People with gardens and terraces want a folding deck chair with armrests for reading and dozing outdoors. One person carries it out, opens it and chooses how far to lie back, all without tools. It must suit large adults, who drop onto its front edge and push on its arms to get up. The frame stays out from April to October in sun, rain and sea air. The seat cover may come indoors in wet weather, and must come off by hand for washing. In winter the chairs lie flat in a shed.

We expect to sell 1,000 a year, in batches of about a hundred. The works cost should stay near €160, for a shop price of about €390.

The maker is a medium-sized garden furniture works. It has sewing, spraying, laminating, turning, steam bending, CNC routing and general joinery, with local suppliers for castings, bent and welded tube, laser cutting, moulded plastics, rope, textiles and catalogue fasteners.

| Need | Target or limit |
|---|---|
| Sitter | 120 kg, also on the front edge |
| Load on each armrest | 400 N down |
| Back positions | at least 3, between 30° and 50° to the ground |
| Seat cover width | at least 380 mm |
| Front edge above ground | 320 to 500 mm |
| Overall width | at most 700 mm |
| Depth in use | at most 1,200 mm |
| Folded | at most 1,450 mm long, 200 mm thick |
| Mass | at most 6.5 kg |
| Cover removal | by hand, no tools |
| Standard | EN 581, outdoor seating, domestic use |
| Works cost | about €160 |

---

**What the sitter does to it**

I take 120 kg as 1,200 N and look at two cases: lying back in the cover, and sitting down on the front edge. The second is easy to forget, and it turns out to size several pieces. Each armrest must also take 400 N.

For the layout I choose two long frames that cross like scissors. The back frame runs from the head to the front feet, the seat frame from the knees to the rear feet. A third, U-shaped frame props them apart, and a cloth hangs from head to knees.

**Fitting everything into the width**

Each side needs a seat rail, a back rail, a prop leg, an armrest and something to carry the armrest's front. I put them in three planes: seat rail; back rail and arm post; prop leg and armrest. With 22 mm wood and 2 mm gaps, half the width is 217 + 22 + 2 + 22 + 2 + 50 = 315 mm, so the chair is 630 mm wide.

Putting the prop inside the seat frame is tempting, since it hides the legs. But the cloth sags behind the prop's pivots and would have to pass between the legs. That takes 24 mm from each side: either the cloth shrinks to about 377 mm, under the 380 mm limit, or the chair grows to 678 mm, with longer cross members for the same seat. With the prop outside, the seat rails stand 434 mm apart and the cloth is 425 mm wide.

For the armrests, a rigid arm fixed to the back rail needs fewer parts. But 400 N on its front end, 348 mm from the joint, makes 139 Nm at one fastening, and the arm tilts with the back. A post from the seat rail turns each side into a four-bar linkage. The arm then keeps a slope of 14 to 15 degrees in every setting and folds with the frames.

**Material, with the price in view**

Bent aluminium tube would be light, but it needs welding fixtures and separate notch pieces, which 1,000 chairs a year must pay for. Painted softwood is cheap to buy, but the bar would wear the paint off the notches. I choose oiled teak, which can stay outside. It is dear, so the €160 aim decides how I use it: one 22 mm strip thickness for rails, legs, posts and armrests, straight pieces only, catalogue hardware, and no moulds.

The cover is 1 mm cotton canvas with taped edges. It is inexpensive and pleasant on skin, but it must be brought in and dried.

**Three notches that hold harder under load**

The prop bar drops into notches in the seat rails, 415, 478 and 541 mm behind the main pivot. With a 454 mm prop they open the frames to 70, 64 and 58 degrees, and set the back at 42, 38 and 34 degrees to the ground. The sitter's weight pushes the bar backward and down, so the rear wall is the stop, and I lean it 10 degrees over the bar. The front flank is a 22 degree ramp, so the bar climbs out when the head is lifted. The tooth tips are only R2, which gives the bar little to perch on.

The notches are 18 mm deep in a 40 mm rail. If half the sitter's weight reaches the rear feet, each takes 300 N at a lever of 217 mm to the first notch. That is 65 Nm on a 22 x 22 mm section with rounded edges, or 39 MPa. Teak breaks at about 97.

The front feet stand 440 mm down the back rails from the main pivot. In the upright setting, weight on the front edge then falls 87 mm behind their contact line. Feet at 394 mm would leave only 39 mm, and leaning forward could tip the chair.

The longer lever sets the back rails' section, 22 x 44 mm. With 1,200 N on the front edge, the front feet carry 1,058 N, or 529 N a rail, 361 mm from the main pivot. The 191 Nm makes about 32 MPa through the pivot hole. A 38 mm rail would reach 46, and twice that in a sudden drop, which is close to breaking.

**Round rails and a cover that locks itself**

Tacked cloth needs tools to remove. Instead there are two round rails at each end, 6.7 mm apart. The cloth goes round the outer rail, its sewn loop is pushed through the gap, and a 13 mm dowel slid into the loop cannot follow it back. A finger doesn't fit the gap.

The knee rails are 34 mm thick. All 1,200 N at the middle of one 434 mm rail gives 130 Nm and 34 MPa; a 28 mm rail would reach 60. The head rails see only the cloth's pull. With a sag of 435 mm radius and the sitter spread over some 600 mm, that is 1,200 x 435 / 600 = 870 N. I allow 1,000 N, which gives about 31 MPa in a 28 mm rail. A sudden drop doubles the stress, to 62 MPa here and 68 in the knee rail. Rails of 24 and 28 mm would be slimmer, but the drop would take them to 100 and 120, which can break both. All four rails are of clear, straight-grained stock.

**Pivots that need no feel**

A plain bolt with a lock nut must be set by feel, and loosens as wood moves. I use an 8 mm pin that is snug in one member and turns in an 8.2 mm hole in the other. In the frames and at the posts' feet it is a 38 mm sleeve nut, closed by an M6 x 30 screw that seats metal on metal. The length leaves 0.2 mm of play. The sleeve's head lies under a glued teak plug. At the armrests, the shoulder of a screw seats on a brass cross dowel. No head stands above the wood, since some pass a neighbour only 2 mm away.

The frame screw's head is 3 mm high with a 2 mm socket, so 1 mm of solid metal remains above the shank. It must be ordered by those sizes, and tightened to 5 Nm.

Nylon washers keep the wooden faces apart. At posts and armrests they are 24 mm wide and fill the gap, to stop leaning.

**Closing it flat**

The posts share a plane with the back rails, so they meet on folding. With all pivots on the rails' middle lines, the frames would stop 13 degrees apart. I move the main pivot 5 mm forward in the back rail and 8 mm down in the seat rail, and the post's pivot 8 mm up. Now they stop at 6 degrees. The prop lies back along the back frame, its bar resting on the rounded head ends of the rails.

**Making and assembling**

Rails, legs and posts are routed from planed strip on both faces, with the grain along them. Notch roots and mortise ends therefore have cutter radii. Left and right rails are mirror images. Armrests are routed, then drilled in a jig. The round rails are moulded rod with a shouldered spigot routed on each end. The two stretchers are 40 x 16 mm strip with round-edged tenons. Spigots and tenons are 17 mm long in 18 mm sockets, which leaves room for glue. Canvas is cut flat, bound and sewn. Screws, nuts, washers and tape are bought.

The seat frame is glued with marine epoxy and pegged first, then the back frame. They are nested and pinned. The prop frame is glued, pegged and pinned on; then come the posts, the armrests with their cross dowels, and last the sewn cover with its two dowels.

**Check against the brief**

- Sitter, 120 kg: to be tested, dropping into the cover and onto the front edge. Under a resting weight, the seat rails' notches reach 39 MPa, the outer knee rail 34 if all of it falls on the middle, the back rails 32 and the head rails 31. A sudden drop doubles these, to 78 at most, and teak breaks at about 97. The sums don't cover a harder fall. On the front edge, the weight is 87 mm behind the front feet's contact line in the upright setting, and the knee rail's top is 471 mm up, so it takes a forward push of 1,200 x 87 / 471 = 222 N to tip the chair. Leaning forward there is to be tested too.
- Armrests, 400 N: to be tested. A hard sideways push, about 200 N, is the weak spot: I estimate 9.5 MPa under the post's screw head, and teak starts to dent at 8 to 10. That head needs a wider bearing, such as a steel washer in a larger counterbore, which isn't in the model yet.
- Back positions: met, the three required, at 34, 38 and 42 degrees, within 30 to 50.
- Cover width: met, 425 mm against at least 380.
- Front edge: met; the knee rail's top is 406 mm up laid back and 471 mm upright, within 320 to 500.
- Width: met, 630 mm of 700.
- Depth: met, 1,116 mm of 1,200 at the deepest setting.
- Folded: met, 1,362 mm of 1,450 long and about 180 mm of 200 thick over the armrests. The remaining 6 degrees cost some of that thickness.
- Mass: not shown yet, about 6.1 kg of 6.5; some 8.5 litres of teak make 5.5 kg of it, at an assumed 0.65 kg a litre. Teak above 0.7 kg a litre would take the chair past the limit, so the order must cap its density, and a finished chair must be weighed.
- Cover removal: met; with the cloth slack, each dowel is lifted clear of the side rails and slid out of its loop.
- EN 581: to be tested, including finger traps in the moving arms.
- Outdoors from April to October: open. Teak, marine epoxy and 316 stainless steel suit rain and sea air, but the brass cross dowels touch stainless screws and may corrode in salt; they need a salt-spray trial, or must become stainless. Whether 0.2 mm of play lets wet teak swell at the posts and armrests has to be worked out.
- Works cost: not costed; teak, bought parts and hours must be priced against the €160 before release. The single strip thickness, straight pieces, shared posts and stock hardware serve it.

design.py (build123d, millimetres) builds the pieces and their assembly, and ends with product, the parts list, where each made piece names the folder of its shop programs. Its other words: bodies: what moves as one, the first standing still; joins: how the copies of a body hold; joints: a tree, each at 0 in the pose drawn; stops: copies that meet at the end of a range; loops: pins that close a linkage; order: each copy with the way it comes from, and how far; show: about six seconds of the product at work; along: threaded on before the wire is fixed; prop: only held or worked on; slings: cloth or cord fast to two bodies; seat: steadied by a rider; in_place: wound, tied or threaded where it sits; carries: the load of its use; yearly: how many are made in a year; spec: the ratings, loads, sizes and flows of such a product.

FILE: design.py
"""Folding teak deck chair with armrests, three recline positions and a removable canvas sling."""

import math

from build123d import *


# Sections of rails, prop legs, posts and armrests
THICK = 22
WIDE = 44  # the back rails need it at the main pivot
SEAT_WIDE = 40
POST_WIDE = 34
ARM_WIDE = 50
EASE, ARM_EASE, NOTCH_EASE = 4, 2, 1.5  # radii of the edges

# Across the chair: from its middle to the inner faces
GAP = 2  # between the two members of a pivot
SEAT_X = 217
BACK_X = SEAT_X + THICK + GAP
PROP_X = BACK_X + THICK + GAP

# Back rail: places along it, from the main pivot toward the head
BACK_OFFSET = 5  # the main pivot lies in front of the rail's middle, so that the posts let the chair fold
FOOT = -440  # far enough forward for a sitter on the front edge
FOOT_BOARD_AT = -418
ARM_AT = 285
PROP_AT = 415
HEAD_RAIL_AT = 845
HEAD = 858

# Seat rail: places along it, from the main pivot toward the rear
SEAT_OFFSET = 8  # the main pivot lies below the rail's middle, the post's pivot above it
KNEE = -280
KNEE_RAIL_AT = -271  # a pair under the cloth, like the head rails
POST_AT = -172
FIRST_NOTCH, NOTCH_PITCH, NOTCH_COUNT = 415, 63, 3
NOTCH_DEEP = 18
NOTCH_RAMP, NOTCH_WALL = 22, 100  # degrees: the bar rides up the ramp, and the wall hooks over it
ROOT_R, TOOTH_R = 11.1, 2  # the root just clears the bar
REAR_BOARD_AT = 638
HEEL = 660

# Prop leg, post and armrest
PROP_LONG = 454  # pivot to bar
PROP_TOP, PROP_TOE = 6, 10  # from pivot and bar to the centres of the leg's ends
POST_LONG = 185
ARM_SPAN = 283
ARM_NOSE, ARM_TAIL = 65, 26
ARM_CORNER = 17

# Cross members: shouldered spigots and round-edged tenons, glued with marine epoxy and pegged from behind
GLUE = 0.1
HEAD_RAIL_D, BAR_D = 28, 22
KNEE_RAIL_D = 34  # bears a sitter who drops onto the front edge
RAIL_GAP = 6.7  # takes a loop of cloth, but no finger
BOARD_WIDE, BOARD_T = 40, 16
RAIL_SOCKET, BAR_SOCKET, SOCKET_DEEP = 20, 18, 18
MORTISE_LONG, MORTISE_WIDE = 32, 10
TENON_LONG, LEAD_IN = SOCKET_DEEP - 1, 1  # of spigots too; spare glue goes to the bottom
PEG_D, PEG_LONG, PEG_AT = 6, 33, 8  # PEG_AT from the shoulder
PEG_HOLE = PEG_D + GLUE

# Pivots: a plain pin is snug in one member and the other turns on it; every M6 thread is done up tight, metal on metal
PIN_D, PIN_HOLE, SCREW_D, SCREW_PITCH = 8, 8.2, 6, 1
HEAD_D, HEAD_HIGH, HEAD_EDGE, KEY, KEY_DEEP = 14.5, 2, 0.8, 4, 2.6
HEAD_HOLE, HEAD_SUNK = 15, 3
PLAY = 0.2  # under each head, set by the pin's length
SINK = HEAD_SUNK + PLAY
NECK_D, NECK_LONG, TIP = 5, 2, 0.4
SCREW_LONG = 30  # frames and posts' feet: a connector bolt seats on the end of a sleeve nut that runs through both members
SCREW_HEAD_HIGH = 3  # the bolt's head lies flush in its counterbore
SCREW_KEY_DEEP = 2  # leaves a solid floor over the full shank, to bear the preload of 5 Nm
SLEEVE_LONG, SLEEVE_THREAD = 38, 35
MOUTH_D, RUN_OUT = 6.1, 2 * SCREW_PITCH  # the sleeve's plain mouth clears the end of the bolt's thread
PLUG_SINK = 2 * THICK + GAP - HEAD_SUNK - SLEEVE_LONG  # takes the sleeve nut's head and a flush teak plug
PLUG_D, PLUG_T = HEAD_HOLE - GLUE, PLUG_SINK - HEAD_HIGH
SHOULDER_LONG, STUD_LONG = 40, 12  # armrests: a shoulder screw seats on a cross dowel
BARREL_D, BARREL_LONG, BARREL_SLOT, BARREL_HOLE = 12, 16, 1.5, 12.2
ARM_DROP, ARM_HOLE_DEEP = 12, 36  # the pivots' holes: below an armrest's top, and into its edge
BARREL_AT = SHOULDER_LONG + HEAD_SUNK - THICK - GAP + BARREL_D / 2
BARREL_DEEP = THICK - ARM_DROP + BARREL_LONG / 2  # pushed home, a cross dowel is in line with its screw
WASHER_D, WASHER_T, WASHER_HOLE = 16, 1.6, 8.4  # thinner than the gap, so that the frames nest and can swell
WIDE_WASHER_D = 24  # fills the gap at posts and armrests, and keeps them from leaning

# Sling
SLING_WIDE = 425
CLOTH = 1
HEM, TAPE = 10, 0.2  # the sewn border is a tape folded over the cut edge in place of a turned hem
BOUND = CLOTH + 2 * TAPE
LAY = 0.05  # between two layers of cloth
SAG_R = 435
SAG_AT = (105, 435)  # centre of the sag, from the main pivot: rearward and up
SEAM = 28  # lap over which a loop's end is sewn down
STITCH_ROWS, STITCH_WIDE = (12, 18, 24), 0.3  # from the cloth's end
DOWEL_D, DOWEL_LONG = 13, 2 * SEAT_X - 1  # wedges its loop in the gap between two rails

NOTCHES = [FIRST_NOTCH + k * NOTCH_PITCH for k in range(NOTCH_COUNT)]
HEAD_RAILS = (HEAD_RAIL_AT, HEAD_RAIL_AT - HEAD_RAIL_D - RAIL_GAP)
KNEE_RAILS = (KNEE_RAIL_AT, KNEE_RAIL_AT + KNEE_RAIL_D + RAIL_GAP)
BACK_PEGS, SEAT_PEGS = (*HEAD_RAILS, FOOT_BOARD_AT), (*KNEE_RAILS, REAR_BOARD_AT)
BAR_Y = SEAT_WIDE / 2 - NOTCH_DEEP + ROOT_R
UP, DOWN = (Align.CENTER, Align.CENTER, Align.MIN), (Align.CENTER, Align.CENTER, Align.MAX)


def heading(v):
    return math.degrees(math.atan2(v.Y, v.X))


def polar(length, angle):
    return Vector(length, 0).rotate(Axis.Z, angle)


def apex(a, from_a, b, from_b):
    """The point left of the line a to b that has these distances from its ends."""
    base = (b - a).length
    corner = math.degrees(math.acos((from_a**2 + base**2 - from_b**2) / (2 * from_a * base)))
    return a + polar(from_a, heading(b - a) + corner)


def spot(frame, along, across=0):
    return (frame * Pos(along, across)).position


def dowel_spot(frame, rails, rail_d):
    """Where a sling dowel lies in its loop against a pair of rails."""
    return spot(frame, sum(rails) / 2, math.sqrt(((rail_d + DOWEL_D) / 2 + BOUND + LAY) ** 2 - ((rail_d + RAIL_GAP) / 2) ** 2))


def setting(notch):
    """With the prop bar in this notch: the angles of back rail and prop to the seat rail."""
    bar, crank = Vector(notch, BAR_Y + SEAT_OFFSET), Vector(PROP_AT, -BACK_OFFSET)
    pivot = apex(Vector(), crank.length, bar, PROP_LONG)
    return heading(pivot) - heading(crank), heading(bar - pivot)


# The linkage from the side (X rearward, Y up), with the bar in the last notch and all feet on the floor
OPENING, PROP_ANGLE = setting(NOTCHES[-1])
STANCE = Vector(HEEL, SEAT_OFFSET) - Vector(FOOT, -BACK_OFFSET).rotate(Axis.Z, OPENING)
TILT = math.degrees(math.asin((SEAT_WIDE - WIDE) / 2 / STANCE.length)) - heading(STANCE)
MAIN = Vector(0, SEAT_WIDE / 2 - Vector(HEEL, SEAT_OFFSET).rotate(Axis.Z, TILT).Y)
SEAT = Location(MAIN, TILT) * Pos(0, SEAT_OFFSET)
BACK = Location(MAIN, TILT + OPENING) * Pos(0, -BACK_OFFSET)
PROP_PIVOT, ARM_PIVOT, POST_FOOT = spot(BACK, PROP_AT), spot(BACK, ARM_AT), spot(SEAT, POST_AT, SEAT_OFFSET)
POST_TOP = apex(POST_FOOT, POST_LONG, ARM_PIVOT, ARM_SPAN)
PROP = Location(PROP_PIVOT, TILT + PROP_ANGLE)
POST = Location(POST_FOOT, heading(POST_TOP - POST_FOOT))
ARM = Location(POST_TOP, heading(ARM_PIVOT - POST_TOP))
HEAD_DOWEL, KNEE_DOWEL = dowel_spot(BACK, HEAD_RAILS, HEAD_RAIL_D), dowel_spot(SEAT, KNEE_RAILS, KNEE_RAIL_D)


def round_ended(start, end, wide=WIDE):
    with BuildSketch() as outline:
        with Locations(((start + end) / 2, 0)):
            SlotCenterToCenter(end - start, wide)
    return outline.sketch


def seat_outline():
    with BuildSketch() as notch:
        with BuildLine():
            root = CenterArc((0, BAR_Y), ROOT_R, -90 - NOTCH_RAMP, NOTCH_RAMP + NOTCH_WALL)
            ramp = PolarLine(root @ 0, NOTCH_PITCH - ROOT_R, 180 - NOTCH_RAMP)
            wall = PolarLine(root @ 1, NOTCH_DEEP, NOTCH_WALL)
            Line(ramp @ 1, wall @ 1)
        make_face()
    with BuildSketch() as outline:
        add(round_ended(KNEE, HEEL, SEAT_WIDE))
        with Locations(*[(x, 0) for x in NOTCHES]):
            add(notch.sketch, mode=Mode.SUBTRACT)
        fillet(outline.vertices().group_by(Axis.Y)[-1].sort_by(Axis.X)[2:-1:2], TOOTH_R)
    return outline.sketch


def arm_outline():
    with BuildSketch() as outline:
        with Locations((-ARM_NOSE, 0)):
            RectangleRounded(ARM_NOSE + ARM_SPAN + ARM_TAIL, ARM_WIDE, ARM_CORNER, align=Align.MIN)
    return outline.sketch


def eased(outline, radius=EASE):
    """A board with rounded edges, below z = 0: that is a rail's inner face and an armrest's top."""
    with BuildPart() as board:
        extrude(outline, amount=THICK, dir=(0, 0, -1))
        fillet(board.edges().filter_by(Plane.XY), radius)
    return board.part


def mortise(at):
    with BuildPart() as slot:
        with BuildSketch():
            with Locations((at, 0)):
                SlotOverall(MORTISE_LONG, MORTISE_WIDE)
        extrude(amount=-SOCKET_DEEP)
    return slot.part


def outer_face(x, y=0):
    return Locations(Location((x, y, -THICK), (180, 0, 0)))


def rear_edge(places, wide=WIDE):
    return Locations(*[Location((x, -wide / 2, -PEG_AT), (90, 0, 0)) for x in places])


def make_back_rail_left():
    with BuildPart() as rail:
        add(eased(round_ended(FOOT, HEAD)))
        add(mortise(FOOT_BOARD_AT), mode=Mode.SUBTRACT)
        with Locations(*[(x, 0) for x in HEAD_RAILS]):
            Hole(RAIL_SOCKET / 2, SOCKET_DEEP)
        with Locations((ARM_AT, 0), (PROP_AT, 0)):
            CounterBoreHole(PIN_HOLE / 2, HEAD_HOLE / 2, SINK)
        with outer_face(0, BACK_OFFSET):
            CounterBoreHole(PIN_D / 2, HEAD_HOLE / 2, PLUG_SINK)
        with rear_edge(BACK_PEGS):
            Hole(PEG_HOLE / 2, PEG_LONG)
    return rail.part


def make_back_rail_right():
    return mirror(make_back_rail_left(), Plane.XZ)


def make_seat_rail_left():
    with BuildPart() as rail:
        add(eased(round_ended(KNEE, HEEL, SEAT_WIDE)))
        add(eased(seat_outline(), NOTCH_EASE), mode=Mode.INTERSECT)
        add(mortise(REAR_BOARD_AT), mode=Mode.SUBTRACT)
        with Locations(*[(x, 0) for x in KNEE_RAILS]):
            Hole(RAIL_SOCKET / 2, SOCKET_DEEP)
        with Locations((0, -SEAT_OFFSET)):
            CounterBoreHole(PIN_HOLE / 2, HEAD_HOLE / 2, SINK)
        with Locations((POST_AT, SEAT_OFFSET)):
            CounterBoreHole(PIN_D / 2, HEAD_HOLE / 2, PLUG_SINK)
        with rear_edge(SEAT_PEGS, SEAT_WIDE):
            Hole(PEG_HOLE / 2, PEG_LONG)
    return rail.part


def make_seat_rail_right():
    return mirror(make_seat_rail_left(), Plane.XZ)


def make_prop_leg():
    with BuildPart() as leg:
        add(eased(round_ended(-PROP_TOP, PROP_LONG + PROP_TOE)))
        with outer_face(0):
            CounterBoreHole(PIN_D / 2, HEAD_HOLE / 2, PLUG_SINK)
        with Locations((PROP_LONG, 0)):
            Hole(BAR_SOCKET / 2, SOCKET_DEEP)
        with rear_edge([PROP_LONG]):
            Hole(PEG_HOLE / 2, PEG_LONG)
    return leg.part


def make_arm_post():
    with BuildPart() as post:
        add(eased(round_ended(0, POST_LONG, POST_WIDE)))
        with Locations((POST_LONG, 0)):
            CounterBoreHole(PIN_HOLE / 2, HEAD_HOLE / 2, SINK)
        with outer_face(0):
            CounterBoreHole(PIN_HOLE / 2, HEAD_HOLE / 2, SINK)
    return post.part


def make_armrest_left():
    with BuildPart() as arm:
        add(eased(arm_outline(), ARM_EASE))
        with Locations(*[Location((x, 0, -ARM_DROP), (90, 0, 0)) for x in (0, ARM_SPAN)]):
            Hole(PIN_D / 2, ARM_HOLE_DEEP)
        with Locations(*[Location((x, BARREL_AT, -THICK), (180, 0, 0)) for x in (0, ARM_SPAN)]):
            Hole(BARREL_HOLE / 2, BARREL_DEEP)
    return arm.part


def make_armrest_right():
    return mirror(make_armrest_left(), Plane.XZ)


def stretcher(half):
    with BuildPart() as board:
        with BuildSketch(Plane.YZ):
            RectangleRounded(BOARD_WIDE, BOARD_T, EASE)
        extrude(amount=half, both=True)
        with BuildSketch(Plane.YZ):
            SlotOverall(MORTISE_LONG - GLUE, MORTISE_WIDE - GLUE)
        extrude(amount=half + TENON_LONG, both=True)
        ends = board.edges().group_by(Axis.X)
        chamfer(ends[0] + ends[-1], LEAD_IN)
        with GridLocations(2 * (half + PEG_AT), 0, 2, 1):
            Hole(PEG_HOLE / 2)
    return board.part


def make_foot_stretcher():
    return stretcher(BACK_X)


def make_rear_stretcher():
    return stretcher(SEAT_X)


def rung(half, diameter, socket):
    with BuildPart() as rod:
        Cylinder(diameter / 2, 2 * half)
        Cylinder((socket - GLUE) / 2, 2 * (half + TENON_LONG))
        ends = rod.edges().group_by(Axis.Z)
        chamfer(ends[0] + ends[-1], LEAD_IN)
        with Locations(*[Location((0, 0, end * (half + PEG_AT)), (90, 0, 0)) for end in (-1, 1)]):
            Hole(PEG_HOLE / 2)
    return rod.part


def make_head_rail():
    return rung(BACK_X, HEAD_RAIL_D, RAIL_SOCKET)


def make_knee_rail():
    return rung(SEAT_X, KNEE_RAIL_D, RAIL_SOCKET)


def make_prop_bar():
    return rung(PROP_X, BAR_D, BAR_SOCKET)


def make_peg():
    with BuildPart() as peg:
        Cylinder(PEG_D / 2, PEG_LONG, align=UP)
    return peg.part


def make_plug():
    with BuildPart() as plug:
        Cylinder(PLUG_D / 2, PLUG_T, align=UP)
    return plug.part


def make_sling_dowel():
    with BuildPart() as dowel:
        Cylinder(DOWEL_D / 2, DOWEL_LONG)
    return dowel.part


def sling_wraps():
    """The cloth's middle line from knee to head: centre, radius, heading in and heading out of each wrap; a positive radius turns left."""
    layer, on_dowel = BOUND + LAY, (DOWEL_D + BOUND) / 2

    def lock(rail, rail_d, dowel):  # over the dowel, round the outer rail, through the gap, round the dowel and back to the seam
        on_rail = (rail_d + BOUND) / 2
        return [(dowel, -on_dowel - layer), (rail, -on_rail), (dowel, on_dowel), (rail, on_rail + layer)]

    knee, head = lock(spot(SEAT, KNEE_RAIL_AT), KNEE_RAIL_D, KNEE_DOWEL), lock(spot(BACK, HEAD_RAIL_AT), HEAD_RAIL_D, HEAD_DOWEL)
    wraps = [*knee[::-1], (MAIN + Vector(SAG_AT), SAG_R), *head]
    ways = [heading(b - a) - math.degrees(math.asin((rb - ra) / (b - a).length)) for (a, ra), (b, rb) in zip(wraps, wraps[1:])]
    ways = [ways[0] - math.degrees(SEAM / wraps[0][1]), *ways, ways[-1] + math.degrees(SEAM / wraps[-1][1])]
    return [(centre, r, a, a + (b - a) % math.copysign(360, r)) for (centre, r), a, b in zip(wraps, ways, ways[1:])]


def band(wraps, thick):
    """Cloth that follows these wraps, from the side."""
    with BuildSketch() as section:
        with BuildLine():
            ends = []
            for side in (-thick / 2, thick / 2):
                arcs = [CenterArc(centre, abs(r + side), a - math.copysign(90, r), b - a) for centre, r, a, b in wraps]
                for first, second in zip(arcs, arcs[1:]):
                    Line(first @ 1, second @ 0)
                ends.append((arcs[0] @ 0, arcs[-1] @ 1))
            for a, b in zip(*ends):
                Line(a, b)
        make_face()
    return section.sketch


def sling_ends():
    """Each end's lap: centre, radius, heading at the end, and degrees a millimetre from there into the cloth."""
    (knee, knee_r, start, _), *_, (head, head_r, _, end) = sling_wraps()
    return (knee, knee_r, start, math.degrees(1 / knee_r)), (head, head_r, end, -math.degrees(1 / head_r))


def make_sling():
    """One length of cotton canvas with bound edges. Each end is turned back and sewn into a loop with three rows of polyester lockstitch."""
    with BuildPart() as sling:
        extrude(band(sling_wraps(), CLOTH), amount=SLING_WIDE / 2, both=True)
        for side in (-1, 1):
            extrude(Pos(0, 0, side * SLING_WIDE / 2) * band(sling_wraps(), BOUND), amount=HEM, dir=(0, 0, -side))
        for centre, r, way, step in sling_ends():
            with Locations(*[Location(centre, way - 90 + row * step) * Pos(r - (BOUND + LAY) / 2, 0) for row in STITCH_ROWS]):
                Box(BOUND + LAY, STITCH_WIDE, SLING_WIDE - HEM)
    return sling.part


def seam_tape(centre, r, way, step):
    """Folded over a cut end of the canvas and sewn down through the lap."""
    with BuildPart() as tape:
        with BuildSketch():
            add(band([(centre, r, way - TAPE * step, way + HEM * step)], BOUND))
            add(band([(centre, r, way, way + SEAM * step)], CLOTH), mode=Mode.SUBTRACT)
        extrude(amount=SLING_WIDE / 2 - HEM, both=True)
    return tape.part


def make_knee_seam_tape():
    return seam_tape(*sling_ends()[0])


def make_head_seam_tape():
    return seam_tape(*sling_ends()[1])


def flat_headed(*steps, high=HEAD_HIGH, key_deep=KEY_DEEP):
    """A flat head with a hexagon socket, on a shank of these diameters, each down to this length."""
    with BuildPart() as screw:
        Cylinder(HEAD_D / 2, high, align=UP)
        fillet(screw.edges().sort_by(Axis.Z)[-1], HEAD_EDGE)
        start = 0
        for diameter, end in steps:
            with Locations((0, 0, -start)):
                Cylinder(diameter / 2, end - start, align=DOWN)
            start = end
        chamfer(screw.edges().sort_by(Axis.Z)[0], TIP)
        with BuildSketch(Plane.XY.offset(high)):
            RegularPolygon(KEY / 2, 6, major_radius=False)
        extrude(amount=-key_deep, mode=Mode.SUBTRACT)
    return screw.part


def make_frame_screw():
    return flat_headed((SCREW_D, SCREW_LONG), high=SCREW_HEAD_HIGH, key_deep=SCREW_KEY_DEEP)


def make_arm_screw():
    return flat_headed((PIN_D, SHOULDER_LONG), (NECK_D, SHOULDER_LONG + NECK_LONG), (SCREW_D, SHOULDER_LONG + STUD_LONG))


def make_sleeve_nut():
    with BuildPart() as nut:
        add(flat_headed((PIN_D, SLEEVE_LONG)))
        with Locations((0, 0, -SLEEVE_LONG)):
            Cylinder(SCREW_D / 2, SLEEVE_THREAD, align=UP, mode=Mode.SUBTRACT)
            Cylinder(MOUTH_D / 2, RUN_OUT, align=UP, mode=Mode.SUBTRACT)
    return nut.part


def make_cross_dowel():
    with BuildPart() as barrel:
        Cylinder(BARREL_D / 2, BARREL_LONG)
        Cylinder(SCREW_D / 2, 2 * BARREL_D, rotation=(90, 0, 0), mode=Mode.SUBTRACT)
        with Locations((0, 0, -BARREL_LONG / 2)):
            Box(BARREL_SLOT, BARREL_D, 2 * BARREL_SLOT, mode=Mode.SUBTRACT)
    return barrel.part


def washer(diameter, thick):
    with BuildPart() as ring:
        Cylinder(diameter / 2, thick, align=UP)
        Hole(WASHER_HOLE / 2)
    return ring.part


def make_washer():
    return washer(WASHER_D, WASHER_T)


def make_wide_washer():
    return washer(WIDE_WASHER_D, GAP)


SIDE = Location(Plane.YZ)
SIDES = LEFT, RIGHT = -1, 1
ACROSS = Rot(90, 0, 0) * Rot(0, 0, 90)


def beside(frame, side, x):
    """On that side of the chair, x from the middle, with z pointing inward."""
    return SIDE * frame * Pos(0, 0, side * x) * Rot(180 if side == RIGHT else 0, 0, 0)


def arm_place(side):
    return beside(ARM, side, PROP_X) * Rot(90 * side, 0, 0) * Pos(0, 0, ARM_DROP)


def peg_place(frame, side, x, along, edge):
    """In the edge that lies this far from the member's middle line, with z pointing into it."""
    return SIDE * frame * Pos(along, edge, side * (x + PEG_AT)) * Rot(math.copysign(90, edge), 0, 0)


PEGS = [*[peg_place(SEAT, side, SEAT_X, x, -SEAT_WIDE / 2) for side in SIDES for x in SEAT_PEGS],
        *[peg_place(BACK, side, BACK_X, x, -WIDE / 2) for side in SIDES for x in BACK_PEGS],
        *[peg_place(PROP, side, PROP_X, PROP_LONG, side * WIDE / 2) for side in SIDES]]

# A pivot's place is on the face that its screw goes into, with z toward the screw's head
FRAME_PIVOTS = [beside(Pos(point), side, x) for point, x in ((MAIN, BACK_X), (PROP_PIVOT, PROP_X)) for side in SIDES]
POST_PIVOTS = [beside(Pos(POST_FOOT), side, SEAT_X + THICK) * Rot(180, 0, 0) for side in SIDES]
ARM_PIVOTS = [beside(Pos(point), side, PROP_X) for side in SIDES for point in (POST_TOP, ARM_PIVOT)]
UNDER_HEAD = Pos(0, 0, GAP + THICK - HEAD_SUNK)
UNDER_NUT = UNDER_HEAD * Pos(0, 0, -SLEEVE_LONG) * Rot(180, 0, 0)

if __name__ == "__main__":
    assembly = Compound(children=[
        beside(SEAT, LEFT, SEAT_X) * make_seat_rail_left(),  # Seat rail left-1
        beside(SEAT, RIGHT, SEAT_X) * make_seat_rail_right(),  # Seat rail right-1
        *[SIDE * SEAT * Pos(x, 0) * make_knee_rail() for x in KNEE_RAILS],  # Knee rail
        SIDE * SEAT * Pos(REAR_BOARD_AT, 0) * ACROSS * make_rear_stretcher(),  # Rear stretcher-1
        beside(BACK, LEFT, BACK_X) * make_back_rail_left(),  # Back rail left-1
        beside(BACK, RIGHT, BACK_X) * make_back_rail_right(),  # Back rail right-1
        *[SIDE * BACK * Pos(x, 0) * make_head_rail() for x in HEAD_RAILS],  # Head rail
        SIDE * BACK * Pos(FOOT_BOARD_AT, 0) * ACROSS * make_foot_stretcher(),  # Foot stretcher-1
        *[beside(PROP, side, PROP_X) * make_prop_leg() for side in SIDES],  # Prop leg
        SIDE * PROP * Pos(PROP_LONG, 0) * make_prop_bar(),  # Prop bar-1
        *[beside(POST, side, BACK_X) * make_arm_post() for side in SIDES],  # Arm post
        arm_place(LEFT) * make_armrest_left(),  # Armrest left-1
        arm_place(RIGHT) * make_armrest_right(),  # Armrest right-1
        SIDE * make_sling(),  # Sling-1
        SIDE * make_knee_seam_tape(),  # Knee seam tape-1
        SIDE * make_head_seam_tape(),  # Head seam tape-1
        *[SIDE * Pos(point) * make_sling_dowel() for point in (KNEE_DOWEL, HEAD_DOWEL)],  # Sling dowel
        *[place * make_peg() for place in PEGS],  # Peg
        *[place * UNDER_NUT * make_sleeve_nut() for place in FRAME_PIVOTS + POST_PIVOTS],  # Sleeve nut
        *[place * Pos(0, 0, -THICK) * make_plug() for place in FRAME_PIVOTS + POST_PIVOTS],  # Plug
        *[arm_place(side) * Pos(x, -side * BARREL_AT, -ARM_DROP) * make_cross_dowel() for side in SIDES for x in (0, ARM_SPAN)],  # Cross dowel
        *[place * make_washer() for place in FRAME_PIVOTS],  # Washer
        *[place * make_wide_washer() for place in POST_PIVOTS + ARM_PIVOTS],  # Wide washer
        *[place * UNDER_HEAD * make_frame_screw() for place in FRAME_PIVOTS + POST_PIVOTS],  # Frame screw
        *[place * UNDER_HEAD * make_arm_screw() for place in ARM_PIVOTS],  # Arm screw
    ])

POST_CRANK = Vector(-POST_AT, 2 * SEAT_OFFSET)
POST_ROOM = math.degrees(math.asin(((WIDE + POST_WIDE) / 2 - BACK_OFFSET) / POST_CRANK.length))
FOLD, OVER = (angle - heading(POST_CRANK) - OPENING for angle in (POST_ROOM, 180 - POST_ROOM))  # either way, the back rails meet the posts' feet
UPRIGHT = setting(FIRST_NOTCH)[0] - OPENING
PROP_UPRIGHT = setting(FIRST_NOTCH)[1] - PROP_ANGLE - UPRIGHT
LIFT, SWING = 4, -1.5  # raise the bar over the teeth, and out from under their hooks
RAISED = UPRIGHT + 7  # here the hanging bar lies on the seat rails in front of all notches
PROP_FALL = Vector(PROP_AT, -BACK_OFFSET).rotate(Axis.Z, OPENING + RAISED).Y - SEAT_OFFSET - (SEAT_WIDE + BAR_D) / 2
PROP_DOWN = -math.degrees(math.asin(PROP_FALL / PROP_LONG)) - PROP_ANGLE - RAISED
PROP_FOLD = OPENING - PROP_ANGLE - heading(apex(Vector(), PROP_LONG, Vector(HEAD - PROP_AT, 0), (WIDE + BAR_D) / 2))  # bar on the back rails


def copies(name, *numbers):
    return [f"{name}-{n}" for n in numbers]


def pin(point):
    return {"at": [0, point.X, point.Y], "axis": [1, 0, 0]}


def hinge(name, on, moves, point, **more):
    return {"name": name, "type": "hinge", "on": on, "moves": moves, **pin(point), **more}


def put(names, side):
    return {"put": names, "from": [side, 0, 0], "travel": 60}


def drive_pegs(*numbers):
    return {"put": copies("Peg", *numbers), "from": list(-PEGS[numbers[0] - 1].z_axis.direction), "travel": 40}


def slide_washer(n):
    return {"put": [WASHERS[n - 1]], "from": [0, 0, 1], "travel": 80}


def frame_pivot(n, side):
    """The screw comes from that side, the sleeve nut and its plug from the other."""
    return [slide_washer(n), put([NUTS[n - 1]], -side), put([SCREWS[n - 1]], side), put([f"Plug-{n}"], -side)]


def post_pivot(n, post, side):
    return [put([NUTS[n - 1]], -side), *[put([name], side) for name in (WASHERS[n - 1], post, SCREWS[n - 1])], put([f"Plug-{n}"], -side)]


def arm_pivot(n, side):
    return [slide_washer(n), put([SCREWS[n - 1]], side)]


def hardware(*pivots):
    return [names[n - 1] for n in pivots for names in (SCREWS, NUTS, WASHERS)]


def stainless(name, grams, male, start, end):
    return {"bought": f"{name}, stainless A4-70", "material": "stainless steel 316", "finish": "stainless steel", "grams": grams,
            "threads": [{"male": male, "d": SCREW_D, "pitch": SCREW_PITCH, "from": start, "to": end}]}


def nylon(name, grams):
    return {"bought": f"plastic washer M8, {name}, nylon", "material": "pa66", "finish": "black nylon", "grams": grams}


SCREWS = copies("Frame screw", 1, 2, 3, 4, 5, 6) + copies("Arm screw", 1, 2, 3, 4)
NUTS = copies("Sleeve nut", 1, 2, 3, 4, 5, 6) + copies("Cross dowel", 1, 2, 3, 4)
WASHERS = copies("Washer", 1, 2, 3, 4) + copies("Wide washer", 1, 2, 3, 4, 5, 6)
SEAT_CROSS = ["Knee rail-1", "Knee rail-2", "Rear stretcher-1"]
BACK_CROSS = ["Head rail-1", "Head rail-2", "Foot stretcher-1"]
IN_NOTCH = ["Prop bar-1", "Seat rail right-1"]
DOWELS = copies("Sling dowel", 1, 2)
TAPES = ["Knee seam tape-1", "Head seam tape-1"]
CANVAS = "#d9cbb4 fabric"
HANDS = ("left", "right")
SEAT_RAILS, BACK_RAILS = ([f"{name} {hand}-1" for hand in HANDS] for name in ("Seat rail", "Back rail"))
PROP_LEGS = copies("Prop leg", 1, 2)
PEGGED = [rail for rail in SEAT_RAILS + BACK_RAILS for _ in SEAT_PEGS] + PROP_LEGS
WOODEN = [f"{name} {hand}" for name in ("Seat rail", "Back rail", "Armrest") for hand in HANDS] + [
    "Knee rail", "Rear stretcher", "Head rail", "Foot stretcher", "Prop leg", "Prop bar", "Arm post", "Sling dowel", "Peg", "Plug"]

product = {
    "name": "Folding deck chair with armrests",
    "yearly": 1000,
    "pieces": {
        **{name: {"folder": name.lower().replace(" ", "_"), "material": "teak", "finish": "teak"} for name in WOODEN},
        "Sling": {"folder": "sling", "material": "fabric", "finish": CANVAS},
        **{f"{end} seam tape": {"bought": "woven cotton binding tape, 22 wide, by the metre", "material": "fabric", "finish": CANVAS, "grams": 2} for end in ("Knee", "Head")},
        "Frame screw": stainless("connector bolt M6 x 30, full shank, flat head 14.5 x 3, 4 mm hex socket 2 deep", 9, True, [0, 0, -RUN_OUT], [0, 0, -SCREW_LONG]),
        "Sleeve nut": stainless("connector sleeve nut M6, sleeve 8 x 38 with plain mouth, flat head 14.5, 4 mm hex socket", 11, False, [0, 0, RUN_OUT - SLEEVE_LONG], [0, 0, SLEEVE_THREAD - SLEEVE_LONG]),
        "Arm screw": stainless("flat-head shoulder screw 8 x 40, M6 x 12, head 14.5, 4 mm hex socket", 20, True, [0, 0, -SHOULDER_LONG - NECK_LONG], [0, 0, -SHOULDER_LONG - STUD_LONG]),
        "Cross dowel": {"bought": "cross dowel barrel nut M6, 12 x 16, slotted, brass", "material": "brass C360", "finish": "brass", "grams": 12,
                        "threads": [{"male": False, "d": SCREW_D, "pitch": SCREW_PITCH, "from": [0, -BARREL_D / 2, 0], "to": [0, BARREL_D / 2, 0]}]},
        "Washer": nylon("8.4 x 16 x 1.6", 0.3),
        "Wide washer": nylon("8.4 x 24 x 2, wide", 0.9),
    },
    "bodies": {
        "seat": [*SEAT_RAILS, *SEAT_CROSS, *copies("Peg", *range(1, 7)), "Sling-1", "Knee seam tape-1", "Sling dowel-1", *hardware(5, 6), *copies("Plug", 5, 6)],
        "back": [*BACK_RAILS, *BACK_CROSS, *copies("Peg", *range(7, 13)), "Head seam tape-1", "Sling dowel-2", *hardware(1, 2), *copies("Plug", 1, 2)],
        "prop": [*PROP_LEGS, "Prop bar-1", *copies("Peg", 13, 14), *hardware(3, 4), *copies("Plug", 3, 4)],
        "left arm": ["Armrest left-1", *hardware(7, 8)],
        "right arm": ["Armrest right-1", *hardware(9, 10)],
        "left post": ["Arm post-1"],
        "right post": ["Arm post-2"],
    },
    "joins": [
        *[[cross, rail, "glue"] for cross in SEAT_CROSS for rail in SEAT_RAILS],
        *[[cross, rail, "glue"] for cross in BACK_CROSS for rail in BACK_RAILS],
        *[["Prop bar-1", leg, "glue"] for leg in PROP_LEGS],
        *[[f"Peg-{n}", member, "glue"] for n, member in enumerate(PEGGED, 1)],
        *[[f"Plug-{n}", member, "glue"] for n, member in enumerate(BACK_RAILS + PROP_LEGS + SEAT_RAILS, 1)],
        *[[f"Plug-{n}", nut, "glue"] for n, nut in enumerate(NUTS[:6], 1)],  # the plug's epoxy keeps the sleeve nut from turning
        *[[tape, "Sling-1", "sew"] for tape in TAPES],  # the seams that close the loops
    ],
    "joints": [
        hinge("recline", "seat", "back", MAIN, range=[FOLD, OVER], after={"prop": PROP_FOLD}, lifted=True, holds_by=IN_NOTCH),
        # The bar bears in a notch of both seat rails; out of the notches the prop hangs free or is held by hand
        hinge("prop", "back", "prop", PROP_PIVOT, range=[PROP_DOWN, PROP_FOLD], after={"recline": RAISED}, lifted=True, holds_by=IN_NOTCH),
        *[hinge(f"{hand} arm", "back", f"{hand} arm", ARM_PIVOT) for hand in HANDS],
        *[hinge(f"{hand} post", "seat", f"{hand} post", POST_FOOT) for hand in HANDS],
    ],
    "loops": [{"between": [f"{hand} post", f"{hand} arm"], **pin(POST_TOP)} for hand in HANDS],
    "stops": [
        *[{"joint": "recline", "at": end, "between": ["Arm post-2", "Back rail right-1"]} for end in (FOLD, OVER)],
        {"joint": "prop", "at": PROP_DOWN, "between": IN_NOTCH},
        {"joint": "prop", "at": PROP_FOLD, "between": ["Prop bar-1", "Back rail right-1"]},
    ],
    "slings": [["Sling-1", "seat", "back"]],
    "order": [
        put(["Seat rail left-1"], LEFT), put(SEAT_CROSS, RIGHT), put(["Seat rail right-1"], RIGHT), drive_pegs(*range(1, 7)),
        {"group": "back frame", "steps": [
            put(["Back rail left-1"], LEFT), put(BACK_CROSS, RIGHT), put(["Back rail right-1"], RIGHT), drive_pegs(*range(7, 13))]},
        {"put": ["@back frame"], "from": [0, -1, 0], "travel": 900}, *frame_pivot(1, RIGHT), *frame_pivot(2, LEFT),
        {"group": "prop frame", "steps": [
            put(["Prop leg-1"], LEFT), put(["Prop bar-1"], RIGHT), put(["Prop leg-2"], RIGHT), drive_pegs(13), drive_pegs(14)]},
        {"put": ["@prop frame"], "from": [0, -1, 2], "travel": 150}, *frame_pivot(3, RIGHT), *frame_pivot(4, LEFT),
        *post_pivot(5, "Arm post-1", LEFT), *post_pivot(6, "Arm post-2", RIGHT),
        put(["Armrest left-1"], LEFT), put(["Armrest right-1"], RIGHT),
        {"put": copies("Cross dowel", 1, 2, 3, 4), "from": list(-arm_place(LEFT).z_axis.direction), "travel": 30},
        *arm_pivot(7, RIGHT), *arm_pivot(8, RIGHT), *arm_pivot(9, LEFT), *arm_pivot(10, LEFT),
        {"group": "sewn sling", "steps": [{"put": ["Sling-1"]}, {"put": TAPES, "along": "Sling-1"}]},
        {"put": ["@sewn sling"], "in_place": "threaded"},
        *[{"put": [dowel], "along": "Sling-1"} for dowel in DOWELS],
    ],
    "show": [
        {"move": {"recline": LIFT, "prop": SWING}, "seconds": 0.3},
        {"move": {"recline": UPRIGHT + LIFT, "prop": PROP_UPRIGHT + SWING}, "seconds": 0.8},
        {"move": {"recline": UPRIGHT, "prop": PROP_UPRIGHT}, "seconds": 0.5},
        {"move": {"recline": UPRIGHT + LIFT, "prop": PROP_UPRIGHT + SWING}, "seconds": 0.5},
        {"move": {"prop": PROP_FOLD}, "seconds": 0.9},
        {"move": {"recline": FOLD}, "seconds": 1.2},
        {"move": {"recline": LIFT}, "seconds": 1.1},
        {"move": {"prop": SWING}, "seconds": 0.7},
        {"move": {"recline": 0, "prop": 0}, "seconds": 0.4},
    ],
    "carries": [{"on": ["Sling-1"], "newtons": 1200}],
    "spec": {"size": [630, None, None], "loads": [{"on": f"Armrest {hand}-1", "newtons": 400, "way": [0, 0, -1]} for hand in HANDS]},
}
